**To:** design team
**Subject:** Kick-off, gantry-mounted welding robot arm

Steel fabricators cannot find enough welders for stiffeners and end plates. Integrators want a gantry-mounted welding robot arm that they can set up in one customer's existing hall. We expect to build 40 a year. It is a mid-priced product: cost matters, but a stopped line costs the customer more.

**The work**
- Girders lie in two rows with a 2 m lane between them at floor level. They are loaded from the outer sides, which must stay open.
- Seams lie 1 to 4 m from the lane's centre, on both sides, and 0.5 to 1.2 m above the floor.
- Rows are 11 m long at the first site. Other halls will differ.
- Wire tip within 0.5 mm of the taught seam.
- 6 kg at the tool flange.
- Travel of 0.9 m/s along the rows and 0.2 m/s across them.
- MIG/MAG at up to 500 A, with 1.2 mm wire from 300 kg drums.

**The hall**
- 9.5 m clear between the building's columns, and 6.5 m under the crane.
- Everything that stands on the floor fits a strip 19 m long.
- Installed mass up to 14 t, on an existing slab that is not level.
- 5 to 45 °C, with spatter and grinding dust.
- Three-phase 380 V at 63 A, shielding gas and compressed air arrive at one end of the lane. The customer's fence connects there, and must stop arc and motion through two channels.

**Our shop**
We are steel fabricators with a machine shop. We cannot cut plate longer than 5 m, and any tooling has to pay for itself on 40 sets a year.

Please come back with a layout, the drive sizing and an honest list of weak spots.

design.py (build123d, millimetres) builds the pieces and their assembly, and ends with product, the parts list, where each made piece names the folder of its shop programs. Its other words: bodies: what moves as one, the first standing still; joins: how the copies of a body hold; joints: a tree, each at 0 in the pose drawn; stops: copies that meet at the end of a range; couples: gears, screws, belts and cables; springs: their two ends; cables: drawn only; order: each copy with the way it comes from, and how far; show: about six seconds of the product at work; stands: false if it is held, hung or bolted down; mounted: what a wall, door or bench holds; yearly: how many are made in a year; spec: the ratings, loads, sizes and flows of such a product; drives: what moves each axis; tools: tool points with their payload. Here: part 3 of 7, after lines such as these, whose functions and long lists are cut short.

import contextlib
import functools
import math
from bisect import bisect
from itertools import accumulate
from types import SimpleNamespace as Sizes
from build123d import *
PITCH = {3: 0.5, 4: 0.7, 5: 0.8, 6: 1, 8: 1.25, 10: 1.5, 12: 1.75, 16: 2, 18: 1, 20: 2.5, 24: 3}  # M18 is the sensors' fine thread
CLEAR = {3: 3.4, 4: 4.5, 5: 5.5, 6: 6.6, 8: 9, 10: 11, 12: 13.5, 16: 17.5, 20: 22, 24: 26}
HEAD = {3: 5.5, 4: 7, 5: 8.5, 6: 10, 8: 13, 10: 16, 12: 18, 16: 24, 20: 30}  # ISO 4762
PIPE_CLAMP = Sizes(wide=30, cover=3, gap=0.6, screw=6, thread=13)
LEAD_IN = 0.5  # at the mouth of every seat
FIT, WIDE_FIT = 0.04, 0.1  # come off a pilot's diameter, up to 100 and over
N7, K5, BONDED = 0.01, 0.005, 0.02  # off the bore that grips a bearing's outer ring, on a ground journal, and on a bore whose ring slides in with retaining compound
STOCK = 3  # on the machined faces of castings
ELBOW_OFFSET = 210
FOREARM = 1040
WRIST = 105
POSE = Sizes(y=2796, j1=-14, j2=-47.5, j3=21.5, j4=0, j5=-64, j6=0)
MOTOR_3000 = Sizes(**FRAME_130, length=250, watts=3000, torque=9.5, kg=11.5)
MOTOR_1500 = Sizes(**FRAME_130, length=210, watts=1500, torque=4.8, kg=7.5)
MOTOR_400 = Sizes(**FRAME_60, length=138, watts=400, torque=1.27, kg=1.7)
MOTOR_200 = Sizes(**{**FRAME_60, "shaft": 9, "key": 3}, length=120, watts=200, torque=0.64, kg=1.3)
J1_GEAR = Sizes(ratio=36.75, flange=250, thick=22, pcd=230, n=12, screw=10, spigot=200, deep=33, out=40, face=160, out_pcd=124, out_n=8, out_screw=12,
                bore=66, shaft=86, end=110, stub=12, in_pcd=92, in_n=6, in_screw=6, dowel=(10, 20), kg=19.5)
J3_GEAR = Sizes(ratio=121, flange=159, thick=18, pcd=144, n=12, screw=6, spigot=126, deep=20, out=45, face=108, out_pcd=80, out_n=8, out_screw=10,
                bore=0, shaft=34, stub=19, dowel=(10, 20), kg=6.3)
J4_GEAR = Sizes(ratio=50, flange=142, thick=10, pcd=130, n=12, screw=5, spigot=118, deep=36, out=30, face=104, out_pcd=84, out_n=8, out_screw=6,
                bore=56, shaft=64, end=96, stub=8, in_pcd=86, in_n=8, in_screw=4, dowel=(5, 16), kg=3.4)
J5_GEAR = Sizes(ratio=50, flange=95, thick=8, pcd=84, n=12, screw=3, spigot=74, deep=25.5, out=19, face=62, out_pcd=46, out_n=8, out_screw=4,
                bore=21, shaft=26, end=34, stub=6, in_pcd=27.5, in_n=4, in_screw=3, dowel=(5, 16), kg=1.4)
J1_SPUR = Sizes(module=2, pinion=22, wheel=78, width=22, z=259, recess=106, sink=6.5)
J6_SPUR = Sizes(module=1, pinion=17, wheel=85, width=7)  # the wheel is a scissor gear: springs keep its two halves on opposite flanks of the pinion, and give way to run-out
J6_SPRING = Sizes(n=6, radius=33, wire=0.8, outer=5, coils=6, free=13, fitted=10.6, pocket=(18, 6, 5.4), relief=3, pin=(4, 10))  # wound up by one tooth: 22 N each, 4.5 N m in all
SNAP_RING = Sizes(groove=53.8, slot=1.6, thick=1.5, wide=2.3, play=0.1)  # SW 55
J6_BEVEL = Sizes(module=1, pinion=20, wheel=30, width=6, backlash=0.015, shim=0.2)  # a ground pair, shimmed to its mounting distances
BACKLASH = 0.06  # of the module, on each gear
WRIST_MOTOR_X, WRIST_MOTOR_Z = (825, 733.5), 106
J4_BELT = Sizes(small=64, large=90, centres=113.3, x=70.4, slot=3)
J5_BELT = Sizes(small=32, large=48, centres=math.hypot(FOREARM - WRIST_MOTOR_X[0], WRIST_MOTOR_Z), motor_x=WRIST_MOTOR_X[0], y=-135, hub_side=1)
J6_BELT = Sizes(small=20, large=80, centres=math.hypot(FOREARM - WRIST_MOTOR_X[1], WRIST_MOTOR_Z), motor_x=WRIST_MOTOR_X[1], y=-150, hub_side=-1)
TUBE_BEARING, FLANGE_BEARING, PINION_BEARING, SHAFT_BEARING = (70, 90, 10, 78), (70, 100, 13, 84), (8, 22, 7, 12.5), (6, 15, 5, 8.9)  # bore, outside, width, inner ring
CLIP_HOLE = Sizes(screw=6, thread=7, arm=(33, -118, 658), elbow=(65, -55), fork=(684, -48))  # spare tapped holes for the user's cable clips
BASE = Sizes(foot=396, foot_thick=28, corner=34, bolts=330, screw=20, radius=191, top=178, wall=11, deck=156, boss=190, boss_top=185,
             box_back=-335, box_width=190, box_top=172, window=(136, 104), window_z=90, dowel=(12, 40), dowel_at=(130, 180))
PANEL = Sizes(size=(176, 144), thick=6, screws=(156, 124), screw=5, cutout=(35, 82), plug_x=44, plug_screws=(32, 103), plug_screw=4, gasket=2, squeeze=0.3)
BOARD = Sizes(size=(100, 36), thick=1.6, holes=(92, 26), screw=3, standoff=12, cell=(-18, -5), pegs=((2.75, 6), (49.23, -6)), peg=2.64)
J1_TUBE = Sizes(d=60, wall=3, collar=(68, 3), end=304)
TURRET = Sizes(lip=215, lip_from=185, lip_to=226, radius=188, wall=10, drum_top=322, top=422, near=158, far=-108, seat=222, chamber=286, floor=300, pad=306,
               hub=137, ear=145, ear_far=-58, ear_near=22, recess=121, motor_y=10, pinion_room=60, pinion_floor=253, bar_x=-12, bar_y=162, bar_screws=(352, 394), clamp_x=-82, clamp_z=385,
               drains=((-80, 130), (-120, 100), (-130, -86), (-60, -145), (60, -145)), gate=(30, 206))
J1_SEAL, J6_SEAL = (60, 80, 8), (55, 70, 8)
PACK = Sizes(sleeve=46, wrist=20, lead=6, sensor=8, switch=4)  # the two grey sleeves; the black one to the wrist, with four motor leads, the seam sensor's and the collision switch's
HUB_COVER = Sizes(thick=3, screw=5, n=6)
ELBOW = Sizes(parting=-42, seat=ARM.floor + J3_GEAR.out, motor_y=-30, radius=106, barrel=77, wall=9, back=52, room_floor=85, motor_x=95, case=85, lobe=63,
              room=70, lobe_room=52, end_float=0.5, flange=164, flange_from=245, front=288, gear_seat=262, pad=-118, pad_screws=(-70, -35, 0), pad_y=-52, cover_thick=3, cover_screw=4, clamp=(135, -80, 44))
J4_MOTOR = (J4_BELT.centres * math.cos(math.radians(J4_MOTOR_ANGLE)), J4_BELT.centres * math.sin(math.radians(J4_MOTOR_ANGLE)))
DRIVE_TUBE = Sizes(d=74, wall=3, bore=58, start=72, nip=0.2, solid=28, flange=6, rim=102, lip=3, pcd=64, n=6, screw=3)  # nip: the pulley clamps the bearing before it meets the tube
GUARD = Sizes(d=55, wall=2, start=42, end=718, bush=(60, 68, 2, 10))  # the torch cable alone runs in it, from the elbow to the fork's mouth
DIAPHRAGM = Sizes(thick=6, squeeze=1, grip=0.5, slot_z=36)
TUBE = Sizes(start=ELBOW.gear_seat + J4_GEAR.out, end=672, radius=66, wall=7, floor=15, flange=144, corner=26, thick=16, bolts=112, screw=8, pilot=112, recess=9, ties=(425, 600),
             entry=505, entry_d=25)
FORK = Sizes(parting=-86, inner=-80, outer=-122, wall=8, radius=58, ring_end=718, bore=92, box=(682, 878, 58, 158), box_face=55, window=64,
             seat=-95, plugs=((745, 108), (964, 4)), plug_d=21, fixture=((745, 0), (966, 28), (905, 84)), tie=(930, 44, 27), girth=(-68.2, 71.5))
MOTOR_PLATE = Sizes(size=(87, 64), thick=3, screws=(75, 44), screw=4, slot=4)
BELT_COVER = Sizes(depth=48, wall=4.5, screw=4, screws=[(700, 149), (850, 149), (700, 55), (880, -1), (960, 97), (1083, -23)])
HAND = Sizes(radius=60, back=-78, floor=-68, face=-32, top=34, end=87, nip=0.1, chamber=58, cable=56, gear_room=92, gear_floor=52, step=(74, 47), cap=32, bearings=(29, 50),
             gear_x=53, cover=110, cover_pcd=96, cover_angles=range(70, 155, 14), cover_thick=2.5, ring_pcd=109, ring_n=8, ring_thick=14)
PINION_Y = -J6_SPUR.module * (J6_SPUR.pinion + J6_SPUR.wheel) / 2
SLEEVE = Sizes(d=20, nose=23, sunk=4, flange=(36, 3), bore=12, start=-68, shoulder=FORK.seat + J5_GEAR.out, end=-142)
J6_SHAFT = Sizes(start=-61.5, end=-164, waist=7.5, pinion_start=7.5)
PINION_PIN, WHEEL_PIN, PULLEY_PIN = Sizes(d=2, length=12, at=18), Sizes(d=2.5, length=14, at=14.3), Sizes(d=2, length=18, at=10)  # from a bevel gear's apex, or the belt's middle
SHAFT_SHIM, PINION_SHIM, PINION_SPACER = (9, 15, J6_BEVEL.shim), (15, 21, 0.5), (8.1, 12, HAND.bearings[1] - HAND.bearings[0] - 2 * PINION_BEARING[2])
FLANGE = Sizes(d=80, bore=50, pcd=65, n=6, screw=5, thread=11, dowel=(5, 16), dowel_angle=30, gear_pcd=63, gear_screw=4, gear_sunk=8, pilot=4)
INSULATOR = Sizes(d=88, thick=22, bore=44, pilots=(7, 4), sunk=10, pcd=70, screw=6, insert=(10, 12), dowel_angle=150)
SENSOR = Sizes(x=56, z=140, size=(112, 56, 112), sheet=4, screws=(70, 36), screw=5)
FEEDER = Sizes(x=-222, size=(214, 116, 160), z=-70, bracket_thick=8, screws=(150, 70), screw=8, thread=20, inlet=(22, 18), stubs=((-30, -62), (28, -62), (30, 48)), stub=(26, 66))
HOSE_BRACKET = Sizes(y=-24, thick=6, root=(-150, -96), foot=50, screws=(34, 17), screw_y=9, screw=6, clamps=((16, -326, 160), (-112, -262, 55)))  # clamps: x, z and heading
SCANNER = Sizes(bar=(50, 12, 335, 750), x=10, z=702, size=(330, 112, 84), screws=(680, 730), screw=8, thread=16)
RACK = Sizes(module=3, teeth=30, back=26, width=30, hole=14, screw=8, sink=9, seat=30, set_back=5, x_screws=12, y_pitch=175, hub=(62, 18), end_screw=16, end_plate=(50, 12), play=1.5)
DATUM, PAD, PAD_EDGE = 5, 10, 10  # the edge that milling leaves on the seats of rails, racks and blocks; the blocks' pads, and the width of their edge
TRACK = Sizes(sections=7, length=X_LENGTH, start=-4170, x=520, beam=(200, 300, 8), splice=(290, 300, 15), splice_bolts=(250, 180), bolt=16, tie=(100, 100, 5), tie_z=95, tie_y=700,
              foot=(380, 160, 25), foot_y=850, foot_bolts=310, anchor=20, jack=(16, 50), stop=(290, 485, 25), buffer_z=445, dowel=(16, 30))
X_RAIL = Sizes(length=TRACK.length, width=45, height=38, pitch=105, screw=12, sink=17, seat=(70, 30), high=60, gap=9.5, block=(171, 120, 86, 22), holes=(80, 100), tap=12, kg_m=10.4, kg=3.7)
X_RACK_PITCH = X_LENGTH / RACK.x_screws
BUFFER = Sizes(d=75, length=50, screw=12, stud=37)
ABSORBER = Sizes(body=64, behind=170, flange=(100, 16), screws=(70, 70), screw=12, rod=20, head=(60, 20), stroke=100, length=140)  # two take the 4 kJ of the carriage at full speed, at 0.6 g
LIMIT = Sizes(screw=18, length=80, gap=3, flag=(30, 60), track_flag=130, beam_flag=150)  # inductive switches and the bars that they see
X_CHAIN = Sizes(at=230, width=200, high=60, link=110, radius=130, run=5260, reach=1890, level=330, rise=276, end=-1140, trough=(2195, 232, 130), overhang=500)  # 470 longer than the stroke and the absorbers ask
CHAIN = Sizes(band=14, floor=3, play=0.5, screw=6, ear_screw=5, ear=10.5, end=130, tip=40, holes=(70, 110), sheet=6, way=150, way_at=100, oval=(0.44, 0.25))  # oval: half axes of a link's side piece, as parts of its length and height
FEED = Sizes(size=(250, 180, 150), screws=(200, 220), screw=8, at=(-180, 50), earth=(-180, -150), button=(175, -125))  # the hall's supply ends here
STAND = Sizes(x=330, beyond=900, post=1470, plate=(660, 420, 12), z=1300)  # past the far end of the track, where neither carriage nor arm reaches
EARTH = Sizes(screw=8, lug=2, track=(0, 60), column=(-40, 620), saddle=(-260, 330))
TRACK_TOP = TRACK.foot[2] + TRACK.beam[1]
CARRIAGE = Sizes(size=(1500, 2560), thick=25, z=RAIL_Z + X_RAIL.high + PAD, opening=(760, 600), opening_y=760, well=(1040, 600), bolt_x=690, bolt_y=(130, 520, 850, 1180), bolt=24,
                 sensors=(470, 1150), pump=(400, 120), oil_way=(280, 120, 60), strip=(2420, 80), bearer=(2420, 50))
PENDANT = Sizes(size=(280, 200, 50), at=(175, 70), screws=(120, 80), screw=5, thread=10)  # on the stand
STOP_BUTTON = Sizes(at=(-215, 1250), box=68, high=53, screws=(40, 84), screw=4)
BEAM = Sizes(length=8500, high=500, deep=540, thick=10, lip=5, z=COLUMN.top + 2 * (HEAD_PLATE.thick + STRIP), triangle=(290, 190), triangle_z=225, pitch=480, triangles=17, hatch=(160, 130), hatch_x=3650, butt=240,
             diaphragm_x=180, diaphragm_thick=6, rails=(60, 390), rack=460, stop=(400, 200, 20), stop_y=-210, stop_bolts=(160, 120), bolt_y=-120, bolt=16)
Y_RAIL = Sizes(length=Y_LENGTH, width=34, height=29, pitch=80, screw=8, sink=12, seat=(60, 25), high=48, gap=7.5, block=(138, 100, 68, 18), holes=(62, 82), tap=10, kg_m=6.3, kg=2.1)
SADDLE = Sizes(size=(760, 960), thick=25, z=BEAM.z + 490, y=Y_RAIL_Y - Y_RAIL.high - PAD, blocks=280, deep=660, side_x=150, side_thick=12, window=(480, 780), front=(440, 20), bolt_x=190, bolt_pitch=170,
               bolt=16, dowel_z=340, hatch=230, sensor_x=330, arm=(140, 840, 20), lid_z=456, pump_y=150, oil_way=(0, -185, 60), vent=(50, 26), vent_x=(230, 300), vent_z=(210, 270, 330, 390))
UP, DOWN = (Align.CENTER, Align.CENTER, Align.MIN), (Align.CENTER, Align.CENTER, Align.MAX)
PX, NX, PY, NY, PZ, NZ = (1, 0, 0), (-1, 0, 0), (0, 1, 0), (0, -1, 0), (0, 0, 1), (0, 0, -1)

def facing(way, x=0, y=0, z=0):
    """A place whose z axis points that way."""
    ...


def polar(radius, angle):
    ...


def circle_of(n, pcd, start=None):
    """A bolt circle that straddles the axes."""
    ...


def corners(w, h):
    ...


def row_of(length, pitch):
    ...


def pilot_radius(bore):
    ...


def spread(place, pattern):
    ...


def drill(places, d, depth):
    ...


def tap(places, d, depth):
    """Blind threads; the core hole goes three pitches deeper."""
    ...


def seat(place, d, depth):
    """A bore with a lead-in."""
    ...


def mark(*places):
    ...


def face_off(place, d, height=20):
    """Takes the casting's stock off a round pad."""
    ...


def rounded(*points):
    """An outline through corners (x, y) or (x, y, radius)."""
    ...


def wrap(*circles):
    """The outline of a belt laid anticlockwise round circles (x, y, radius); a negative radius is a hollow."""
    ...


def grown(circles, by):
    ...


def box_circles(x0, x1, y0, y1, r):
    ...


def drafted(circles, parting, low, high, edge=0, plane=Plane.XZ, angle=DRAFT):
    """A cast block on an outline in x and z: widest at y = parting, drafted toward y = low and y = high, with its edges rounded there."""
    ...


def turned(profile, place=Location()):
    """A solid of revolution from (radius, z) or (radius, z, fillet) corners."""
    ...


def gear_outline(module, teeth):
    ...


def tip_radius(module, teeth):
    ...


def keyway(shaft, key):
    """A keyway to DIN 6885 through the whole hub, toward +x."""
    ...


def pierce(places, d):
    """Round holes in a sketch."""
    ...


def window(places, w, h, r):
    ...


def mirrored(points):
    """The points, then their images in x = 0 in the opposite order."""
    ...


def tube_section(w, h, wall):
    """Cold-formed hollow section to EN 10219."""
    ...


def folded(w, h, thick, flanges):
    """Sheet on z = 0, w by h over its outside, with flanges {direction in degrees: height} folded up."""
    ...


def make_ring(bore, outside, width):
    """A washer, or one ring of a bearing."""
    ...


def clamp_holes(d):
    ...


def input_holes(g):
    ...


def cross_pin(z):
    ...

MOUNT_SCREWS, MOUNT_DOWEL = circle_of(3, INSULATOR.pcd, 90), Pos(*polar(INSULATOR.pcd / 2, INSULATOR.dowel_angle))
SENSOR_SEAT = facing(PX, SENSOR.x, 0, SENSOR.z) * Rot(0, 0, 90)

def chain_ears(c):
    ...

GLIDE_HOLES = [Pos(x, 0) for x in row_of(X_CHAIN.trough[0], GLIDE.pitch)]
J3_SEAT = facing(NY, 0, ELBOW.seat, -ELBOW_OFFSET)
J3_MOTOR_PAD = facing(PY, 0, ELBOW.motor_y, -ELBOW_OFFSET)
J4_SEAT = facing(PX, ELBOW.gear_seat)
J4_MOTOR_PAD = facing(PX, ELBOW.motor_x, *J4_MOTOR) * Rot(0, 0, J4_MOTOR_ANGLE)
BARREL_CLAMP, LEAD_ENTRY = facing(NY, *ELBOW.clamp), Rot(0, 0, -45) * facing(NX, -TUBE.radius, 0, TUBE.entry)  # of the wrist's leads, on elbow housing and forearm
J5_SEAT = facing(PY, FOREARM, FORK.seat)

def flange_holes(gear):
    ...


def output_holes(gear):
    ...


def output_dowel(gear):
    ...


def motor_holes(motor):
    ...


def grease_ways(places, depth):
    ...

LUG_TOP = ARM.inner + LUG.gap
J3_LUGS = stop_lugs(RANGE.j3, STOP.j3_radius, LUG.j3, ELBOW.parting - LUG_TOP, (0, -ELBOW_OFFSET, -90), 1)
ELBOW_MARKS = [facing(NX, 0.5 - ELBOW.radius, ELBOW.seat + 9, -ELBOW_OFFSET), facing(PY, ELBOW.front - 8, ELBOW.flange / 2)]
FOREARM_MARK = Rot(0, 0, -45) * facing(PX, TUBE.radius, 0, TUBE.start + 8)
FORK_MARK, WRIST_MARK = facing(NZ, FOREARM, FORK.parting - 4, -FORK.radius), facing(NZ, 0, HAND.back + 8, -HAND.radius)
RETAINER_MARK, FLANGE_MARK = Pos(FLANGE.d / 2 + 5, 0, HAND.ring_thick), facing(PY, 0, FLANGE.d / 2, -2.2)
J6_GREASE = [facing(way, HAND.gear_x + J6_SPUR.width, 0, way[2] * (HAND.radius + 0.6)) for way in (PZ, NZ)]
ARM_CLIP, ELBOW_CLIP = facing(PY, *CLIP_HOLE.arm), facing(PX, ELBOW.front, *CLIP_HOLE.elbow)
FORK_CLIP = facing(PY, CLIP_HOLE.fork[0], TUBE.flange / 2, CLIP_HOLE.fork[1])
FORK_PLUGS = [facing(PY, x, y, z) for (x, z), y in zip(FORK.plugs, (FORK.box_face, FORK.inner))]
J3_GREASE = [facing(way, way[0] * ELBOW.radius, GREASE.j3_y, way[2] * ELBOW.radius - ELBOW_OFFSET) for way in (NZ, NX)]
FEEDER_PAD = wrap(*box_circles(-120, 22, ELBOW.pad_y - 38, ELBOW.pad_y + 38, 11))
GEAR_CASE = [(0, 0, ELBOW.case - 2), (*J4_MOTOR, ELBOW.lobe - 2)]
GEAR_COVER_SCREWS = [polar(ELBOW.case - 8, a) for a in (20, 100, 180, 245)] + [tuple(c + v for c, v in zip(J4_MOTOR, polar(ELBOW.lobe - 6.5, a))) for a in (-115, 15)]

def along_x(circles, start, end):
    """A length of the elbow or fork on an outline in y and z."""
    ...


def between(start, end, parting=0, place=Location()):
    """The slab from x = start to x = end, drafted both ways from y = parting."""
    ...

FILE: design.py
@functools.cache
def elbow_skin():
    e, half = ELBOW, ELBOW.flange / 2
    foot = lambda z, r=34: (e.parting, z - math.copysign(r, z), r)
    with BuildPart() as skin:
        # the plate that carries J3
        add(drafted([(0, -ELBOW_OFFSET, e.radius), (228, -82, 20), (228, -40, 18), (80, -40, 18), (40, e.pad + STOCK + 20, -20), (-88, e.pad + STOCK - 18, 18)],
                    e.parting, e.seat - STOCK, e.motor_y - 3, (3, 5)))
        add(turned([(0, -10), (94, -10), (90, STOCK), (0, STOCK)], J3_MOTOR_PAD))
        add(drafted([(112, -104, 12), (122, -168, 10), (192, -102, 10)], e.parting - 3, e.seat - 6, e.parting - 3, angle=-3), mode=Mode.SUBTRACT)
        for lug in J3_LUGS:
            add(drafted(lug, e.parting, LUG_TOP, e.parting, 2))
        # barrel, belt case and front flange
        add(along_x([(0, 0, e.barrel), foot(e.barrel + 1.5), foot(-e.barrel - 1.5)], e.motor_x - 10, e.flange_from + 10))
        add(along_x([(*J4_MOTOR, e.lobe), (0, 0, e.case), foot(e.case + 1.5, 42), foot(J4_MOTOR[1] - e.lobe - 3, 32)], e.back - 8, e.motor_x + 8) & between(e.back - STOCK - 3, e.motor_x + STOCK + 3, e.parting))
        add(along_x([(half - 34, 34 - half, 34), (half - 34, half - 34, 34), foot(half + 2.5, 40), foot(-half - 2.5, 40)], e.flange_from - 4, e.front + 8)
            & between(e.flange_from - 2, e.front + STOCK + 2.5, e.parting))
        # lug on the front flange
        add(drafted(box_circles(e.flange_from + 4, e.front + STOCK + 2, half - 14, half + 20, 5), e.parting, e.parting - 16, 24, 3))
        # pad for the clamp of the wrist's leads
        x, y, z = e.clamp
        add(drafted(box_circles(x - 19, x + 19, z - 28, z + 28, 6), y + 30, y, y + 30, angle=3))
    return skin.part


@functools.cache
def elbow_room():
    e, bore = ELBOW, J4_GEAR.spigot / 2 - STOCK
    with BuildPart() as room:
        add(turned([(0, e.back - 8), (e.room, e.back - 8), (e.room, e.room_floor - STOCK, 4), (TUBE_BEARING[1] / 2 - 5, e.room_floor - STOCK), (TUBE_BEARING[1] / 2 - 5, e.motor_x + 8),
                    (e.barrel - e.wall, e.motor_x + 8, 6), (e.barrel - e.wall, e.gear_seat - 44, 6), (bore, e.gear_seat - 34), (bore, e.gear_seat + STOCK), (J4_GEAR.flange / 2 - 2, e.gear_seat + STOCK),
                    (J4_GEAR.flange / 2 - 2, e.front + 8), (0, e.front + 8)], facing(PX)))
        add(turned([(0, e.back - 9), (e.lobe_room, e.back - 9), (e.lobe_room, e.room_floor - STOCK - 1, 5), (0, e.room_floor - STOCK - 1)], facing(PX, 0, *J4_MOTOR)))
        add(along_x([(0, 0, e.room - 20), (*J4_MOTOR, e.lobe_room - 14)], e.back - 8, e.room_floor - STOCK - 2))  # the belt's way
        add(turned([(0, -10), (J3_GEAR.spigot / 2 - STOCK, -10), (J3_GEAR.spigot / 2 - STOCK, J3_GEAR.deep + 3 - STOCK), (MOTOR_1500.pilot / 2 - STOCK, J3_GEAR.deep + 3 - STOCK),
                    (MOTOR_1500.pilot / 2 - STOCK, 55), (0, 55)], J3_SEAT * Rot(180, 0, 0)))
    return room.part


def make_elbow_housing():
    e = ELBOW
    with BuildPart() as housing:
        add(elbow_skin())
        add(elbow_room(), mode=Mode.SUBTRACT)
        # J3: reducer seat, and the motor's pad
        face_off(J3_SEAT, J3_GEAR.flange + 3, 6)
        seat(J3_SEAT, J3_GEAR.spigot, J3_GEAR.deep + 3)
        tap(spread(J3_SEAT, flange_holes(J3_GEAR)), J3_GEAR.screw, 14)
        face_off(J3_MOTOR_PAD, MOTOR_1500.pcd + 39, 8)
        drill([J3_MOTOR_PAD], MOTOR_1500.pilot, 30)
        drill(spread(J3_MOTOR_PAD, motor_holes(MOTOR_1500)), MOTOR_1500.screw, e.motor_y - e.seat)
        grease_ways(J3_GREASE, e.radius - MOTOR_1500.pilot / 2 + 1)
        # J4, from the front: reducer seat
        face_off(facing(PX, e.front), 260)
        seat(facing(PX, e.front), J4_GEAR.flange + 2, e.front - e.gear_seat)
        seat(J4_SEAT, J4_GEAR.spigot, J4_GEAR.deep + 8)
        tap(spread(J4_SEAT, flange_holes(J4_GEAR)), J4_GEAR.screw, 12)
        tap([ELBOW_CLIP], CLIP_HOLE.screw, CLIP_HOLE.thread)
        # J4, from behind: cover seat, bearing seat and the motor's wall
        extrude(Plane.YZ.offset(e.back) * wrap(*grown(GEAR_CASE, 1)), amount=10, dir=NX, mode=Mode.SUBTRACT)
        tap([facing(NX, e.back, *p) for p in GEAR_COVER_SCREWS], e.cover_screw, 10)
        wall, motor_wall = facing(NX, e.room_floor), facing(NX, e.room_floor, *J4_MOTOR)
        face_off(wall, TUBE_BEARING[1] + 14, 6)
        seat(wall, TUBE_BEARING[1] - N7, TUBE_BEARING[2] + e.end_float)  # the reducer locates the drive tube, so this ring stays clear of its shoulder
        drill([wall], TUBE_BEARING[1] - 6, 24)
        face_off(motor_wall, MOTOR_400.pcd + 14, 6)
        drill([motor_wall], MOTOR_400.pilot + J4_BELT.slot, 20)
        face_off(J4_MOTOR_PAD, MOTOR_400.pcd + 15, 12)
        with BuildSketch(Plane(J4_MOTOR_PAD)):  # slots, by which the belt is tightened
            with Locations(*motor_holes(MOTOR_400)):
                SlotCenterToCenter(J4_BELT.slot, MOTOR_400.screw + 1)
        extrude(amount=-14, mode=Mode.SUBTRACT)
        mark(*ELBOW_MARKS)
        tap(spread(BARREL_CLAMP, clamp_holes(PACK.wrist)), PIPE_CLAMP.screw, PIPE_CLAMP.thread)
        # pad for the feeder's bracket
        extrude(Plane.XY.offset(e.pad) * FEEDER_PAD, amount=10, mode=Mode.SUBTRACT)
        tap([facing(PZ, x, e.pad_y, e.pad) for x in e.pad_screws], FEEDER.screw, 14)
    return housing.part


@functools.cache
def forearm_skin():
    """Along z, with the corners of its square flange on the axes."""
    t = TUBE
    with BuildPart() as skin:
        with BuildSketch(Plane.XY.offset(t.end - t.thick - 8)):
            RectangleRounded(t.flange, t.flange, t.corner, rotation=45)
        extrude(amount=t.thick + 16)
        add(between(t.end - t.thick - STOCK - 1, t.end + STOCK + 2, place=Rot(0, -90, 0)), mode=Mode.INTERSECT)
        add(turned([(0, t.start - 9), (t.radius, t.start - 9), (t.radius, t.end - t.thick + 2), (0, t.end - t.thick + 2)]) & between(t.start - STOCK - 3.5, t.end + 9, place=Rot(0, -90, 0)))
    return skin.part


@functools.cache
def forearm_room():
    t, inside = TUBE, TUBE.radius - TUBE.wall
    return turned([(0, t.start - 10), (GUARD.d / 2 - STOCK, t.start - 10), (GUARD.d / 2 - STOCK, t.start + t.floor), (inside, t.start + t.floor, 6), (inside, t.end - 40, 10),
                   (FORK.bore / 2 + 3, t.end - 20), (FORK.bore / 2 + 3, t.end + 10), (0, t.end + 10)])


def make_forearm():
    t, back = TUBE, facing(NZ, z=TUBE.start - 2)
    with BuildPart() as arm:
        add(forearm_skin())
        add(forearm_room(), mode=Mode.SUBTRACT)
        face_off(back, 150)
        seat(back, J4_GEAR.face, 2)
        drill([back], GUARD.d + 0.1, 20)
        drill(spread(back, output_holes(J4_GEAR)), CLEAR[J4_GEAR.out_screw], 20)
        drill([back * Rot(0, 0, 45) * output_dowel(J4_GEAR)], J4_GEAR.dowel[0], 20)
        mark(FOREARM_MARK)
        drill([LEAD_ENTRY], t.entry_d, 2 * t.wall)
        # the flange, faced on both sides, and the fork's pilot
        front = facing(PZ, z=t.end)
        face_off(front, 200)
        seat(front, t.pilot, t.recess)
        add(turned([(t.radius + 3, t.end - t.thick), (110, t.end - t.thick), (110, t.end - t.thick - 8), (t.radius + 3, t.end - t.thick - 8)]), mode=Mode.SUBTRACT)
        drill(spread(front * Rot(0, 0, 45), corners(t.bolts, t.bolts)), CLEAR[t.screw], t.thick)
    return arm.part


CHEEK = [(TUBE.end + 12, -56, 16), (705, -56, 16), (766, -6, 20), (812, -8, -18), (FOREARM, 0, FORK.radius), (FORK.box[1] - 18, FORK.box[3] - 16, 18), (TUBE.end + 12, FORK.box[3] - 14, 16)]
CHEEK_POCKETS = [[(898, 40, 14), (*FORK.plugs[1], 14), (978, 48, 10), (900, 92, 14)], [(692, 26, 10), (692, -50, 10), (703, -50, 10), (756, 0, 10)]]
COVER_OUTLINE = [(TUBE.end + 20, 66, 16), (FOREARM, 0, FORK.radius - 1), (FORK.box[1] - 18, FORK.box[3] - 17, 17), (TUBE.end + 20, FORK.box[3] - 16, 16)]
FORK_FIXTURE = [facing(NY, x, FORK.parting - 3, z) for x, z in FORK.fixture]
WRIST_MOTORS = [facing(NY, belt.motor_x, FORK.outer, WRIST_MOTOR_Z) for belt in (J5_BELT, J6_BELT)]


@functools.cache
def fork_skin():
    f, half, (x0, x1, z0, z1) = FORK, TUBE.flange / 2, FORK.box
    with BuildPart() as skin:
        add(drafted(CHEEK, f.parting, f.outer - STOCK, f.inner, (0, 3)))
        # motor box
        add(drafted([(x0 + 16, z0 + 16, 16), (x1 - 70, z0 + 30, 30), (x1 - 24, z0 + 28, 22), (x1 - 20, z1 - 16, 17), (x0 + 16, z1 - 15, 16)], f.parting, f.parting, f.box_face, 9))
        # the ring that meets the forearm, and the web that sweeps from it into the cheek
        add(along_x([(half - 30, 30 - half, 30), (half - 30, half - 30, 30), (f.parting, half - 5, 8), (f.parting, 5 - half, 8)], TUBE.end - 12, 700)
            & between(TUBE.end - 4 - STOCK - 2.5, 696, f.parting))
        add(along_x([(0, 0, half - 5), (f.parting, half - 10, 8), (f.parting, 10 - half, 8)], 680, f.ring_end + 4) & between(684, f.ring_end + 2, f.parting))
        loft([Plane.XZ.offset(-y) * wrap((694, -52 + k, 12), (706, -52 + k, 12), (tip - 16, -4, 16), (toe - 12, 66, 12), (694, 66, 12))
              for y, k, tip, toe in ((f.inner - 3, 0, 782, 850), (-58, 1, 768, 800), (-14, 3, 730, 728))], ruled=True)
        for pocket in CHEEK_POCKETS:
            add(drafted(pocket, f.parting - 3, f.outer - 6, f.parting - 3, angle=-3), mode=Mode.SUBTRACT)
    return skin.part


@functools.cache
def fork_room():
    f, (x0, x1, z0, z1) = FORK, FORK.box
    with BuildPart() as room:
        add(drafted(grown([(x0 + 18, z0 + 18, 18), (x1 - 70, z0 + 30, 30), (x1 - 24, z0 + 28, 22), (x1 - 20, z1 - 16, 17), (x0 + 18, z1 - 17, 18)], -f.wall),
                    f.parting, f.outer + 12, f.box_face - f.wall, 5, angle=1))
        for motor in WRIST_MOTORS:
            with BuildSketch(Plane(motor).offset(STOCK)):
                RectangleRounded(f.window, f.window, 6)
            extrude(amount=-60)
        with Locations(facing(PX, TUBE.end - 12)):
            Cylinder(f.bore / 2, 160, align=UP)
        with Locations((704, 10, 30)):  # way for the wrist motors' leads
            Cylinder(11, 50, align=UP)
        add(turned([(0, -32), (J5_GEAR.spigot / 2 - STOCK, -32), (J5_GEAR.spigot / 2 - STOCK, STOCK), (J5_GEAR.flange / 2 - 2, STOCK), (J5_GEAR.flange / 2 - 2, 20), (0, 20)], J5_SEAT))
    return room.part


def make_fork():
    f, back = FORK, facing(NX, TUBE.end)
    with BuildPart() as fork:
        add(fork_skin())
        add(fork_room(), mode=Mode.SUBTRACT)
        with Locations(facing(NY, 880, f.outer, 40)):
            Box(500, 300, 10, align=UP, mode=Mode.SUBTRACT)
        # rear face with its pilot
        face_off(facing(NX, TUBE.end - 4), 440)
        add(turned([(pilot_radius(TUBE.pilot), 0), (220, 0), (220, 5), (pilot_radius(TUBE.pilot), 5)], back), mode=Mode.SUBTRACT)
        tap(spread(back, corners(TUBE.bolts, TUBE.bolts)), TUBE.screw, 15)
        # J5 reducer's seat
        drill([facing(PY, FOREARM, f.inner)], J5_GEAR.flange + 2, f.inner - f.seat)
        seat(J5_SEAT, J5_GEAR.spigot, 32)
        tap(spread(J5_SEAT, flange_holes(J5_GEAR)), J5_GEAR.screw, 9)
        # motor plates, belt cover, and the plugged holes through which the motors' leads are guided in and the belts are looked at
        for motor in WRIST_MOTORS:
            tap(spread(motor, corners(*MOTOR_PLATE.screws)), MOTOR_PLATE.screw, 8.5)
        tap([facing(NY, x, f.outer, z) for x, z in BELT_COVER.screws], BELT_COVER.screw, 9)
        drill(FORK_PLUGS, f.plug_d, 12)
        tap([FORK_CLIP], CLIP_HOLE.screw, CLIP_HOLE.thread)
        mark(FORK_MARK)
        drill(FORK_FIXTURE, CLEAR[6], 50)  # for the fixture's screws, and plugged after
    return fork.part


@functools.cache
def belt_cover_skin():
    c, rim, top = BELT_COVER, FORK.outer + STOCK - 1, FORK.outer - BELT_COVER.depth
    with BuildPart() as skin:
        add(drafted(COVER_OUTLINE, rim, top, rim, 9, angle=2))
    return skin.part


@functools.cache
def belt_cover_room():
    c, rim, top = BELT_COVER, FORK.outer + STOCK - 1, FORK.outer - BELT_COVER.depth
    with BuildPart() as room:
        add(drafted(grown(COVER_OUTLINE, -c.wall), rim, top + c.wall, rim, 5, angle=2))
        for x, z in c.screws:
            with Locations(facing(NY, x, rim, z)):
                Cone(5.5, 7, c.depth, align=UP, mode=Mode.SUBTRACT)
    return room.part


def make_belt_cover():
    c = BELT_COVER
    with BuildPart() as cover:
        add(belt_cover_skin())
        add(belt_cover_room(), mode=Mode.SUBTRACT)
        with Locations(facing(PY, 880, FORK.outer, 40)):
            Box(500, 300, 10, align=UP, mode=Mode.SUBTRACT)
        heads = [facing(NY, x, FORK.outer - c.depth, z) for x, z in c.screws]
        drill(heads, CLEAR[c.screw], c.depth)
        drill(heads, HEAD[c.screw] + 1.5, 5)
    return cover.part

HAND_BACK, HAND_FACE, HAND_END = facing(NY, y=HAND.back), facing(PY, y=HAND.face), facing(PX, HAND.end - HAND.nip)
HAND_COVER_SCREWS = [Pos(*polar(HAND.cover_pcd / 2, side * a)) for side in (-1, 1) for a in HAND.cover_angles]


@functools.cache
def wrist_skin():
    h = HAND
    with BuildPart() as skin:
        # the disc on J5, drawn out toward the cup to hold the J6 pinion
        extrude(Plane.XZ * wrap((0, 0, h.radius), (h.end - 32, 0, 26)), amount=90)
        add(between(h.back - STOCK - 0.5, h.face + STOCK + 0.5, place=Plane(origin=(0, 0, 0), x_dir=PY, z_dir=PX).location), mode=Mode.INTERSECT)
        add(turned([(0, h.top - 8), (h.radius - 7, h.top - 8), (h.radius + 1, h.top + 3, 6), (h.radius, h.end + 8), (0, h.end + 8)], facing(PX))
            & between(h.top - STOCK - 0.5, h.end + STOCK + 0.5, place=Rot(90, 0, 0)))
    return skin.part


@functools.cache
def wrist_room():
    h, cable, seal, room = HAND, HAND.cable / 2 - STOCK, J6_SEAL[1] / 2 - STOCK, HAND.gear_room / 2 - STOCK
    seal_floor, floor = h.step[1] - J6_SEAL[2] + STOCK, h.gear_floor + STOCK
    return turned([(0, h.top - 8), (cable, h.top - 8), (cable, seal_floor), (seal, seal_floor), (seal, floor), (room, floor), (room, h.end + 8), (0, h.end + 8)], facing(PX))


def make_wrist_body():
    h, pinion, funnel = HAND, facing(NX, -HAND.radius, PINION_Y), HAND.gear_floor - HAND.step[1] + LEAD_IN
    with BuildPart() as wrist:
        add(wrist_skin())
        add(wrist_room(), mode=Mode.SUBTRACT)
        # pilot and screws of the J5 output, the sleeve's seat
        face_off(HAND_BACK, 200)
        seat(HAND_BACK, J5_GEAR.face, SLEEVE.shoulder - h.back)
        drill(spread(HAND_BACK, output_holes(J5_GEAR)), CLEAR[J5_GEAR.out_screw], 12)
        drill([HAND_BACK * output_dowel(J5_GEAR)], J5_GEAR.dowel[0], 12)
        drill([HAND_BACK], SLEEVE.flange[0] + 1, SLEEVE.shoulder + SLEEVE.flange[1] - h.back)
        drill([HAND_BACK], SLEEVE.nose, 12)
        # the cover's face and the cup's top, and the bevel gears' chamber
        with Locations((h.top, h.face, 0)):
            Box(120, 120, 140, align=(Align.MAX, Align.MIN, Align.CENTER), mode=Mode.SUBTRACT)
        drill([HAND_FACE], h.chamber, h.face - h.floor)
        tap(spread(HAND_FACE, HAND_COVER_SCREWS), 3, 7)
        # J6: the bearing stands a little proud of its seat, so that the retainer clamps it; gear room, seal and the torch cable's bore
        face_off(HAND_END, 130)
        seat(HAND_END, FLANGE_BEARING[1], FLANGE_BEARING[2] - h.nip)
        for d, floor in ((h.gear_room, h.gear_floor), h.step, (h.cable, h.top)):
            drill([HAND_END], d, h.end - h.nip - floor)
        drill([facing(PX, h.step[1])], J6_SEAL[1], J6_SEAL[2])
        with Locations(facing(PX, h.gear_floor)):  # the seal's lead-in runs on over the step
            Cone(J6_SEAL[1] / 2, J6_SEAL[1] / 2 + funnel, funnel, align=DOWN, mode=Mode.SUBTRACT)
        tap(spread(HAND_END, circle_of(h.ring_n, h.ring_pcd)), 3, 8)
        grease_ways(J6_GREASE, h.radius - h.gear_room / 2 + 2)
        # the pinion slides in from behind, with its bearings and its bevel wheel
        drill([pinion], h.cap, h.radius + h.bearings[0] - 1)
        seat(facing(NX, h.bearings[0] - 1, PINION_Y), PINION_BEARING[1] + BONDED, h.bearings[1] - h.bearings[0] + 1)
        drill([facing(NX, h.bearings[1], PINION_Y)], PINION_BEARING[1] - 0.2, PINION_SHIM[2])  # the shim lies where the reamer ends
        drill([pinion], 2 * tip_radius(J6_SPUR.module, J6_SPUR.pinion) + 1, h.radius + h.gear_x + 2 * J6_SPUR.width + 3)
        mark(WRIST_MARK)
    return wrist.part


# ======== Gears and turned pieces in the arm

J1_PINION = Sizes(hub=36, length=TURRET.pad - MOTOR_3000.nose - J1_SPUR.z, screw=5, screw_z=34)
J1_WHEEL_SEAT = TURRET.seat + J1_GEAR.deep + J1_GEAR.stub - J1_SPUR.z
DRIVE_TUBE_END = ELBOW.gear_seat - J4_GEAR.deep - J4_GEAR.stub
RING_GEAR = Sizes(x=HAND.gear_x + J6_SPUR.width, hub=78, hub_end=HAND.end - FLANGE_BEARING[2] - HAND.gear_x - J6_SPUR.width, nose=HAND.gear_x + J6_SPUR.width - HAND.top - 1,
                  groove=-J6_SPUR.width - SNAP_RING.play - SNAP_RING.thick)
TAKE_UP = math.degrees(2 * BACKLASH / J6_SPUR.wheel)  # each half of the scissor gear is turned so far, onto its flank
SPRING_POCKETS = [Rot(0, 0, 360 * k / J6_SPRING.n) * Pos(J6_SPRING.radius, 0) * Rot(0, 0, -90) for k in range(J6_SPRING.n)]  # x points to the end that the spring pushes
SPRING_PINS = [Rot(0, 0, -2 * TAKE_UP) * pocket * Pos(J6_SPRING.pocket[0] / 2 - J6_SPRING.fitted - J6_SPRING.pin[0] / 2, 0) for pocket in SPRING_POCKETS]
FLANGE_BACK = RING_GEAR.hub_end + RING_GEAR.x + FLANGE.pilot + 0.1 - WRIST
RING_SCREWS, FLANGE_SCREWS = circle_of(FLANGE.n, FLANGE.gear_pcd), circle_of(FLANGE.n, FLANGE.pcd, 0)
DOWEL = Pos(*polar(FLANGE.pcd / 2, FLANGE.dowel_angle))


def make_j1_pinion():
    s, m = J1_SPUR, MOTOR_3000
    with BuildPart() as pinion:
        extrude(gear_outline(s.module, s.pinion), amount=s.width + 2, dir=PZ)
        Cylinder(J1_PINION.hub / 2, J1_PINION.length, align=UP)
        seat(Pos(0, 0, J1_PINION.length), m.shaft, J1_PINION.length)
        keyway(m.shaft, m.key)
        drill([facing(PY, 0, J1_PINION.hub / 2, J1_PINION.screw_z)], J1_PINION.screw, J1_PINION.hub / 2)
    return pinion.part


def make_j1_wheel():
    s, g = J1_SPUR, J1_GEAR
    with BuildPart() as wheel:
        extrude(gear_outline(s.module, s.wheel), amount=s.width, dir=PZ)
        drill([Pos(0, 0, s.width)], g.bore, s.width)
        seat(facing(NZ), g.end, J1_WHEEL_SEAT)
        drill(spread(Pos(0, 0, s.width), input_holes(g)), CLEAR[g.in_screw], s.width)
        drill([Pos(0, 0, s.width)], s.recess, s.sink)
    return wheel.part


def drive_tube_profiles():
    """Its outside from the journal on, and its inside from the lip that centres it on the reducer's input."""
    t, journal, shoulder, end = DRIVE_TUBE, (TUBE_BEARING[0] - FIT / 4) / 2, ELBOW.room_floor + TUBE_BEARING[2], DRIVE_TUBE_END
    lip, hollow = J4_GEAR.end / 2, t.d / 2 - t.wall
    return ([(journal - LEAD_IN, t.start), (journal, t.start + LEAD_IN), (journal, shoulder), (t.d / 2, shoulder), (t.d / 2, end - t.flange), (t.rim / 2, end - t.flange), (t.rim / 2, end + t.lip)],
            [(lip + LEAD_IN, end + t.lip), (lip, end + t.lip - LEAD_IN), (lip, end), (hollow, end), (hollow, t.start + t.solid), (t.bore / 2, t.start + t.solid - t.wall)])


def make_drive_tube():
    t, (outside, inside) = DRIVE_TUBE, drive_tube_profiles()
    with BuildPart() as tube:
        add(turned([(t.bore / 2, t.start), *outside, *inside]))
        tap(spread(facing(NZ, z=t.start), circle_of(t.n, t.pcd)), t.screw, 10)
        drill(spread(Pos(0, 0, DRIVE_TUBE_END), input_holes(J4_GEAR)), CLEAR[J4_GEAR.in_screw], t.flange)
    return tube.part


def make_guard_tube():
    return make_ring(GUARD.d - 2 * GUARD.wall, GUARD.d, GUARD.end - GUARD.start)


def make_guard_diaphragm():
    """Clamped between forearm and fork, it carries the guard tube's front end, holds the wrist motors' leads off it, and keeps spatter out of the forearm."""
    with BuildPart() as disc:
        with BuildSketch():
            Circle(TUBE.pilot / 2 - DIAPHRAGM.grip)
            Circle((GUARD.d - DIAPHRAGM.grip) / 2, mode=Mode.SUBTRACT)
            with Locations((0, DIAPHRAGM.slot_z)):
                SlotOverall(4 * PACK.lead, PACK.lead, mode=Mode.SUBTRACT)
        extrude(amount=DIAPHRAGM.thick)
    return disc.part


def make_cable_tube():
    """Guards the harness through J1; the seal runs on it."""
    t, (collar, thick) = J1_TUBE, J1_TUBE.collar
    with BuildPart() as tube:
        add(turned([(t.d / 2 - t.wall, BASE.deck - thick), (collar / 2, BASE.deck - thick), (collar / 2, BASE.deck), (t.d / 2, BASE.deck), (t.d / 2, t.end - 4), (t.d / 2 - 1.5, t.end), (t.d / 2 - t.wall, t.end)]))
    return tube.part


def make_sleeve():
    """Carries the J6 shaft through the J5 reducer, whose output clamps its flange; z runs out from the wrist body's floor."""
    s, length, shoulder = SLEEVE, SLEEVE.start - SLEEVE.end, SLEEVE.start - SLEEVE.shoulder
    nose, (flange, thick) = pilot_radius(s.nose), s.flange
    with BuildPart() as sleeve:
        add(turned([(s.bore / 2, 0), (nose - 0.3, 0), (nose, 0.3), (nose, shoulder - thick), (flange / 2, shoulder - thick), (flange / 2, shoulder), (s.d / 2, shoulder), (s.d / 2, length),
                    (s.bore / 2, length)]))
        seat(facing(NZ), SHAFT_BEARING[1] + BONDED, s.sunk + SHAFT_BEARING[2] + J6_BEVEL.shim)
        seat(Pos(0, 0, length), SHAFT_BEARING[1] + BONDED, SHAFT_BEARING[2])
    return sleeve.part


SHAFT_PINS = [(PINION_PIN, SLEEVE.start - PINION_Y + PINION_PIN.at), (PULLEY_PIN, SLEEVE.start - J6_BELT.y + PULLEY_PIN.at)]


def j6_shaft_profile():
    s, journal, slide = J6_SHAFT, (SHAFT_BEARING[0] + K5) / 2, SHAFT_BEARING[0] / 2 - K5
    start, span, end = (SLEEVE.start - y for y in (s.start, SLEEVE.end, s.end))
    front, rear = SLEEVE.sunk + SHAFT_BEARING[2], span - SHAFT_BEARING[2]
    return [(journal - 0.3, start), (journal, start + 0.6), (journal, front), (s.waist / 2, front), (s.waist / 2, rear), (journal, rear), (journal, span), (slide, span), (slide, end - 0.6), (slide - 0.3, end)]


def make_j6_shaft():
    """Each bearing goes on from its own end, against the waist; bevel pinion and pulley are pinned."""
    profile = j6_shaft_profile()
    with BuildPart() as shaft:
        add(turned([(0, profile[0][1]), *profile, (0, profile[-1][1])]))
        for pin, z in SHAFT_PINS:
            with Locations(cross_pin(z)):
                Cylinder(pin.d / 2, 10, mode=Mode.SUBTRACT)
    return shaft.part


def make_j6_pinion():
    """Cut on its shaft, which has one diameter under both bearings and the bevel wheel; z is the wrist's x."""
    s, journal, front = J6_SPUR, (PINION_BEARING[0] + K5) / 2, HAND.bearings[1]
    start, neck = J6_SHAFT.pinion_start, PINION_BEARING[3] / 2 - 0.25
    with BuildPart() as pinion:
        add(turned([(0, start), (journal - 0.3, start), (journal, start + 0.6), (journal, front), (neck, front), (neck, HAND.gear_x), (0, HAND.gear_x)]))
        extrude(Plane.XY.offset(HAND.gear_x) * gear_outline(s.module, s.pinion), amount=2 * s.width, dir=PZ)
        with Locations(cross_pin(WHEEL_PIN.at)):
            Cylinder(WHEEL_PIN.d / 2, 10, mode=Mode.SUBTRACT)
    return pinion.part


def make_ring_gear():
    """The backlash gear floats on its nose, the seal runs there, and it guards the torch cable."""
    s, f, r, end, nose, (pin, length) = J6_SPUR, FLANGE, RING_GEAR, RING_GEAR.hub_end + FLANGE.pilot, pilot_radius(J6_SEAL[0]), J6_SPRING.pin
    with BuildPart() as gear:
        extrude(gear_outline(s.module, s.wheel), amount=s.width, dir=PZ)
        Cylinder(r.hub / 2, r.hub_end, align=UP)
        Cylinder(FLANGE_BEARING[0] / 2 - 0.005, end, align=UP)
        add(turned([(0, -r.nose), (nose - 1, -r.nose), (nose, 2 - r.nose), (nose, r.groove), (SNAP_RING.groove / 2, r.groove), (SNAP_RING.groove / 2, r.groove + SNAP_RING.slot),
                    (nose, r.groove + SNAP_RING.slot), (nose, 0), (0, 0)]))
        drill([Pos(0, 0, end)], f.bore, end + r.nose)
        drill(spread(Pos(0, 0, end), RING_SCREWS), CLEAR[f.gear_screw], end)
        drill(spread(facing(NZ), RING_SCREWS), HEAD[f.gear_screw] + 0.4, f.gear_sunk)
        drill([place * Rot(180, 0, 0) for place in SPRING_PINS], pin, length / 2)
    return gear.part


def make_backlash_gear():
    """Each pocket holds a spring between its flat end and a pin of the ring gear."""
    s, (long, wide, deep), relief = J6_SPUR, J6_SPRING.pocket, J6_SPRING.relief
    with BuildPart() as gear:
        extrude(gear_outline(s.module, s.wheel), amount=s.width, dir=PZ)
        seat(Pos(0, 0, s.width), J6_SEAL[0], s.width)
        with BuildSketch(Plane.XY.offset(s.width)):
            with Locations(*SPRING_POCKETS):
                SlotOverall(long - relief / 3, wide)
                with Locations(((long - relief) / 2, 0)):
                    SlotCenterToCenter(J6_SPRING.outer, relief, rotation=90)
        extrude(amount=-deep, mode=Mode.SUBTRACT)
    return gear.part


def make_backlash_spring():
    """Its coils are left undrawn"""
    return make_ring(J6_SPRING.outer - 2 * J6_SPRING.wire, J6_SPRING.outer, J6_SPRING.fitted)


def make_tool_flange():
    """Its face is z = 0."""
    f, journal, shoulder = FLANGE, FLANGE_BEARING[0] / 2 - 0.005, HAND.end - WRIST
    with BuildPart() as flange:
        add(turned([(f.bore / 2, FLANGE_BACK), (journal - LEAD_IN, FLANGE_BACK), (journal, FLANGE_BACK + LEAD_IN), (journal, shoulder), (f.d / 2, shoulder), (f.d / 2, -LEAD_IN), (f.d / 2 - LEAD_IN, 0), (f.bore / 2, 0)]))
        tap(spread(facing(NZ, z=FLANGE_BACK), RING_SCREWS), f.gear_screw, 12)
        tap(FLANGE_SCREWS, f.screw, f.thread)
        drill([DOWEL], f.dowel[0], 8)
        drill([DOWEL], f.dowel[0] - 0.2, 8.5)
        mark(FLANGE_MARK)
    return flange.part


def make_retainer():
    """Clamps the flange bearing's outer ring."""
    h, bore = HAND, FLANGE.d / 2 + 0.4
    heads = spread(Pos(0, 0, h.ring_thick), circle_of(h.ring_n, h.ring_pcd))
    with BuildPart() as ring:
        add(turned([(FLANGE_BEARING[3] / 2 + 2, 0), (h.radius - 1, 0), (h.radius - 1, h.ring_thick - 1), (h.radius - 2, h.ring_thick), (bore, h.ring_thick), (bore, 1), (FLANGE_BEARING[3] / 2 + 2, 1)]))
        drill(heads, CLEAR[3], h.ring_thick)
        drill(heads, HEAD[3] + 0.7, 4)
        mark(RETAINER_MARK)
    return ring.part


def make_insulator():
    """Keeps the welding voltage off the wrist and the seam sensor: no screw or dowel joins them to the torch. A pilot and a dowel on each side locate the tool."""
    i, top, pilot, (d, length) = INSULATOR, Pos(0, 0, INSULATOR.thick), pilot_radius(FLANGE.bore), FLANGE.dowel
    low, high = -i.pilots[0], i.thick + i.pilots[1]
    with BuildPart() as disc:
        add(turned([(i.bore / 2, low), (pilot - LEAD_IN, low), (pilot, low + LEAD_IN), (pilot, 0), (i.d / 2, 0), (i.d / 2, i.thick), (pilot, i.thick), (pilot, high - LEAD_IN), (pilot - LEAD_IN, high), (i.bore / 2, high)]))
        drill(spread(top, FLANGE_SCREWS), CLEAR[FLANGE.screw], i.thick)
        drill(spread(top, FLANGE_SCREWS), HEAD[FLANGE.screw] + 1, i.sunk)
        drill([DOWEL * Rot(180, 0, 0)], d + 0.05, length / 2 - 2)
        drill([top * MOUNT_DOWEL], d, length / 2)
        drill([top * MOUNT_DOWEL], d - 0.2, length / 2 + 0.6)
        tap(spread(top, MOUNT_SCREWS), *i.insert)
    return disc.part


# ======== Covers and brackets of the arm


def make_hub_cover(hub):
    with BuildPart() as cover:
        with BuildSketch():
            Circle(hub.cover / 2)
            pierce(circle_of(HUB_COVER.n, hub.pcd), CLEAR[HUB_COVER.screw])
        extrude(amount=HUB_COVER.thick)
    return cover.part


def make_gear_cover():
    with BuildPart() as cover:
        with BuildSketch():
            add(wrap(*GEAR_CASE))
            Circle(GUARD.bush[0] / 2, mode=Mode.SUBTRACT)
            pierce(GEAR_COVER_SCREWS, CLEAR[ELBOW.cover_screw])
        extrude(amount=ELBOW.cover_thick)
    return cover.part


def make_wrist_cover():
    with BuildPart() as cover:
        with BuildSketch():
            Circle(HAND.cover / 2)
            with Locations((HAND.top - 1, 0)):
                Rectangle(HAND.cover, HAND.cover, align=(Align.MIN, Align.CENTER), mode=Mode.SUBTRACT)
            pierce(HAND_COVER_SCREWS, CLEAR[3])
        extrude(amount=HAND.cover_thick)
    return cover.part


def make_motor_plate():
    """Its slots let the belt be tightened"""
    p, m = MOTOR_PLATE, MOTOR_200
    with BuildPart() as plate:
        with BuildSketch():
            RectangleRounded(*p.size, 4)
            Circle(m.pilot / 2 + 0.1, mode=Mode.SUBTRACT)
            pierce(motor_holes(m), CLEAR[m.screw])
            with Locations(*corners(*p.screws)):
                SlotCenterToCenter(p.slot, CLEAR[p.screw], mode=Mode.SUBTRACT)
        extrude(amount=p.thick)
    return plate.part


PLUGS, BOARD_AT = [Pos(side * PANEL.plug_x, 0) for side in (-1, 1)], Rot(0, 0, 90)  # one plug for power, one for signals


def make_connector_panel():
    p = PANEL
    with BuildPart() as panel:
        with BuildSketch():
            RectangleRounded(*p.size, 8)
            pierce(corners(*p.screws), CLEAR[p.screw])
            window(PLUGS, *p.cutout, 3)
            pierce([plug * hole for plug in PLUGS for hole in corners(*p.plug_screws)], p.plug_screw)
            pierce(spread(BOARD_AT, corners(*BOARD.holes)), BOARD.screw)
        extrude(amount=p.thick)
    return panel.part


def make_panel_gasket():
    with BuildPart() as gasket:
        with BuildSketch():
            RectangleRounded(*PANEL.size, 8)
            RectangleRounded(*BASE.window, 14, mode=Mode.SUBTRACT)
            pierce(corners(*PANEL.screws), CLEAR[PANEL.screw])
        extrude(amount=PANEL.gasket)
    return gasket.part


def make_battery_board():
    """Backs up the six encoders' turn counters"""
    with BuildPart() as board:
        with BuildSketch():
            Rectangle(*BOARD.size)
            pierce(corners(*BOARD.holes), 3.2)
            pierce([Pos(*BOARD.cell) * Pos(*peg) for peg in BOARD.pegs], BOARD.peg)  # for the cell's holder
        extrude(amount=BOARD.thick)
    return board.part


HOSE_PLATE = facing(PY, 0, HOSE_BRACKET.y, ELBOW.pad)
HOSE_SCREWS = spread(Pos(sum(HOSE_BRACKET.root) / 2, HOSE_BRACKET.screw_y), corners(*HOSE_BRACKET.screws))
HOSE_CLAMPS = [facing(PY, x, HOSE_BRACKET.y + HOSE_BRACKET.thick, z) * Rot(0, 0, -heading) for x, z, heading in HOSE_BRACKET.clamps]  # the harness's, and the welding sleeve's


def make_feeder_bracket():
    f, e = FEEDER, ELBOW
    rear, half = f.x - f.size[0] / 2, f.size[1] / 2
    with BuildPart() as bracket:
        with BuildSketch():
            add(rounded((rear, -half, 10), (-130, -half, 30), (-100, e.pad_y - 30, 20), (18, e.pad_y - 30, 10), (18, e.pad_y + 30, 10), (-96, -4, 20), (-96, half, 10), (rear, half, 10)))
            pierce([(x, e.pad_y) for x in e.pad_screws] + spread(Pos(f.x, 0), corners(*f.screws)), CLEAR[f.screw])
            pierce(HOSE_SCREWS, HOSE_BRACKET.screw)
        extrude(amount=f.bracket_thick)
    return bracket.part


def make_hose_bracket():
    """Stands on the feeder's bracket and reaches round the J3 motor, with a clamp for each grey sleeve; y runs away from its foot"""
    h, (rear, front), bend = HOSE_BRACKET, HOSE_BRACKET.root, 2.5 * HOSE_BRACKET.thick
    with BuildPart() as bracket:
        with Locations(((rear + front) / 2, bend)):
            add(folded(front - rear, 2 * bend, h.thick, {270: h.foot}))
        with BuildSketch():
            add(rounded((rear, 2 * bend), (front, 2 * bend), (-72, 70, 20), (-72, 162, 8), (52, 162, 8), (20, 256, 8), (-30, 256, 20), (rear, 145, 20)))
        extrude(amount=h.thick)
        drill([HOSE_PLATE.inverse() * clamp * hole for clamp in HOSE_CLAMPS for hole in clamp_holes(PACK.sleeve)], PIPE_CLAMP.screw, h.thick)
        drill([facing(NY, x, 0, y - h.y) for x, y, _ in (p.position for p in HOSE_SCREWS)], CLEAR[h.screw], h.thick)
    return bracket.part


def make_scanner_bar():
    wide, thick, start, end = SCANNER.bar
    with BuildPart() as bar:
        with Locations((0, 0, start)):
            Box(wide, thick, end - start, align=UP)
        drill([facing(PY, 0, thick / 2, z) for z in (*TURRET.bar_screws, *SCANNER.screws)], CLEAR[SCANNER.screw], thick)
    return bar.part


def make_sensor_bracket():
    """Lies on the tool flange, on the earthed side of the insulator."""
    s, half = SENSOR, INSULATOR.d / 2
    with BuildPart() as bracket:
        add(folded(2 * s.x, 2 * half, s.sheet, {0: s.z + s.screws[0] / 2 + 12}))
        with BuildSketch():
            Rectangle(s.x, 2 * half, align=(Align.MAX, Align.CENTER))
            Circle(half, mode=Mode.SUBTRACT)
        extrude(amount=s.sheet, mode=Mode.SUBTRACT)
        drill([Pos(0, 0, s.sheet)], FLANGE.bore + 0.2, s.sheet)
        drill(spread(Pos(0, 0, s.sheet), FLANGE_SCREWS), CLEAR[FLANGE.screw], s.sheet)
        drill([Pos(0, 0, s.sheet) * DOWEL], FLANGE.dowel[0] + 0.1, s.sheet)
        drill(spread(SENSOR_SEAT, corners(*s.screws)), CLEAR[s.screw], s.sheet)
    return bracket.part


# ======== Track. Sawn lengths run along z, plates lie on z = 0

TRACK_END = TRACK.start + TRACK.sections * TRACK.length
X_TRAVEL = (TRACK.start + ABSORBER.length + CARRIAGE.size[1] / 2, TRACK_END - ABSORBER.length - CARRIAGE.size[1] / 2)
Y_TRAVEL = tuple(side * (BEAM.length / 2 - BUFFER.length - SADDLE.size[0] / 2) - POSE.y for side in (-1, 1))
TRACK_BEAM_LENGTH, TIE_LENGTH = TRACK.length - 2 * TRACK.splice[2], 2 * TRACK.x - TRACK.beam[0]
SPLICE_DOWELS = [Pos(side * TRACK.splice_bolts[0] / 2, 0) for side in (-1, 1)]


def make_hollow(section, length):
    with BuildPart() as tube:
        extrude(tube_section(*section), amount=length)
    return tube.part


def make_track_beam():
    return make_hollow(TRACK.beam, TRACK_BEAM_LENGTH)


def make_track_tie():
    return make_hollow(TRACK.tie, TIE_LENGTH)


def make_stand_post():
    return make_hollow(TRACK.tie, STAND.post)


def make_splice_plate():
    """Faced after welding, square to the seats and to the section's length."""
    with BuildPart() as plate:
        with BuildSketch():
            RectangleRounded(*TRACK.splice[:2], 8)
            pierce(corners(*TRACK.splice_bolts), CLEAR[TRACK.bolt])
            pierce(SPLICE_DOWELS, TRACK.dowel[0])  # reamed with the sections lined up
            pierce([(0, 0)], 60)
        extrude(amount=TRACK.splice[2])
    return plate.part


def make_track_foot():
    with BuildPart() as foot:
        with BuildSketch():
            RectangleRounded(*TRACK.foot[:2], 14)
            pierce(mirrored([(TRACK.foot_bolts / 2, 0)]), CLEAR[TRACK.anchor])
            pierce(mirrored([(TRACK.foot_bolts / 2, TRACK.jack[1])]), TRACK.jack[0])  # for the jack screws that level it until it is grouted
        extrude(amount=TRACK.foot[2])
    return foot.part


def make_seat(length, wide, high, pitch, screw, edge, middle=0):
    """Flat bar under a rail or rack, along x, with its shoulder at y = edge. It is milled and tapped after welding, in line with its fellows, and left bare."""
    with BuildPart() as bar:
        with Locations((0, middle, 0)):
            Box(length, wide, high + DATUM, align=UP)
        with Locations((0, edge, high)):
            Box(length, wide, DATUM, align=(Align.CENTER, Align.MAX, Align.MIN), mode=Mode.SUBTRACT)
        tap([Pos(x, 0, high) for x in row_of(length, pitch)], screw, 14 + math.ceil(1.5 * PITCH[screw]))
    return bar.part


def make_pad(r):
    """Between a block and its plate; milled and drilled after welding, like the seats. Only its datum edge stands out past the block, so the saddle runs 10 clear of the beam's seat."""
    length, width, *_ = r.block
    with BuildPart() as pad:
        with Locations((0, PAD_EDGE / 2)):
            Box(round(0.8 * length), width + PAD_EDGE, PAD + DATUM, align=UP)
        with Locations((0, width / 2, PAD)):
            Box(length, 2 * width, DATUM, align=(Align.CENTER, Align.MAX, Align.MIN), mode=Mode.SUBTRACT)
        drill(spread(Pos(0, 0, PAD), corners(*r.holes)), CLEAR[r.tap], PAD)
    return pad.part


def make_carriage_pad():
    return make_pad(X_RAIL)


def make_saddle_pad():
    return make_pad(Y_RAIL)


def make_rail_seat(r):
    return make_seat(r.length, *r.seat, r.pitch, r.screw, r.width / 2)


def make_rack_seat(r, pitch):
    """It ends behind the roots of the rack's teeth, clear of the pinion."""
    return make_seat(r.length, RACK.seat, r.seat[1], pitch, RACK.screw, RACK.back - RACK.hole, RACK.seat / 2 + RACK.set_back - RACK.hole)


def make_track_rail_seat():
    return make_rail_seat(X_RAIL)


def make_track_rack_seat():
    return make_rack_seat(X_RAIL, X_RACK_PITCH)


def make_flag(length):
    with BuildPart() as flag:
        Box(length, *LIMIT.flag, align=UP)
    return flag.part


def make_track_flag():
    """Its switch meets it just past the useful length, and stays over it through the absorbers' stroke."""
    return make_flag(LIMIT.track_flag)


def make_beam_flag():
    return make_flag(LIMIT.beam_flag)


def make_feed_plate():
    """Carries the feed box, the fixed stop button and the pendant."""
    with BuildPart() as plate:
        with BuildSketch():
            RectangleRounded(*STAND.plate[:2], 20)
            pierce([*spread(Pos(*FEED.at), corners(*FEED.screws)), Pos(*FEED.earth)], FEED.screw)
            pierce(spread(Pos(*FEED.button), corners(*STOP_BUTTON.screws)), STOP_BUTTON.screw)
            pierce(spread(Pos(*PENDANT.at), corners(*PENDANT.screws)), CLEAR[PENDANT.screw])
        extrude(amount=STAND.plate[2])
    return plate.part


def make_track_stop():
    """About the middle of the splice plate that it is bolted to."""
    (wide, high, thick), absorber = TRACK.stop, Pos(0, TRACK.buffer_z - TRACK_TOP + TRACK.beam[1] / 2)
    with BuildPart() as stop:
        with BuildSketch():
            add(rounded(*mirrored([(wide / 2, -TRACK.splice[1] / 2, 10), (wide / 2, TRACK.splice[1] / 2, 30), (70, high - TRACK.splice[1] / 2, 20)])))
            pierce(corners(*TRACK.splice_bolts), CLEAR[TRACK.bolt])
            pierce([absorber], ABSORBER.body + 2)
            pierce(spread(absorber, corners(*ABSORBER.screws)), ABSORBER.screw)
            pierce([EARTH.track], EARTH.screw)
        extrude(amount=thick)
    return stop.part


def make_trough(c, fixed_end, glide_bars=()):
    """A channel along x for a drag chain, whose lower run ends at x = fixed_end; the leads come up through an opening behind it."""
    length, wide, high = c.trough
    with BuildPart() as trough:
        add(folded(length, wide, CHAIN.sheet, {90: high, 270: high}))
        drill(spread(Pos(fixed_end - c.run, 0, CHAIN.sheet), chain_ears(c)) + spread(Pos(0, 0, CHAIN.sheet), glide_bars), CHAIN.ear_screw, CHAIN.sheet)
        drill([Pos(fixed_end + CHAIN.way_at, 0, CHAIN.sheet)], CHAIN.way, CHAIN.sheet)
    return trough.part


SECTIONS = [TRACK.start + (k + 0.5) * TRACK.length for k in range(TRACK.sections)]
X_CHAIN_ANCHOR = X_CHAIN.end - X_CHAIN.reach + X_CHAIN.run
GLIDE_SIDES = [Pos(0, side * (X_CHAIN.width - CHAIN.band) / 2) for side in (-1, 1)]


def make_track_trough():
    return make_trough(X_CHAIN, X_CHAIN_ANCHOR - SECTIONS[2], [side * hole for side in GLIDE_SIDES for hole in GLIDE_HOLES])


def make_track_end_trough():
    """Reaches past the track's near end, as far as the chain's loop rolls."""
    length, wide, high = X_CHAIN.trough
    return folded(length + X_CHAIN.overhang, wide, CHAIN.sheet, {90: high, 270: high})
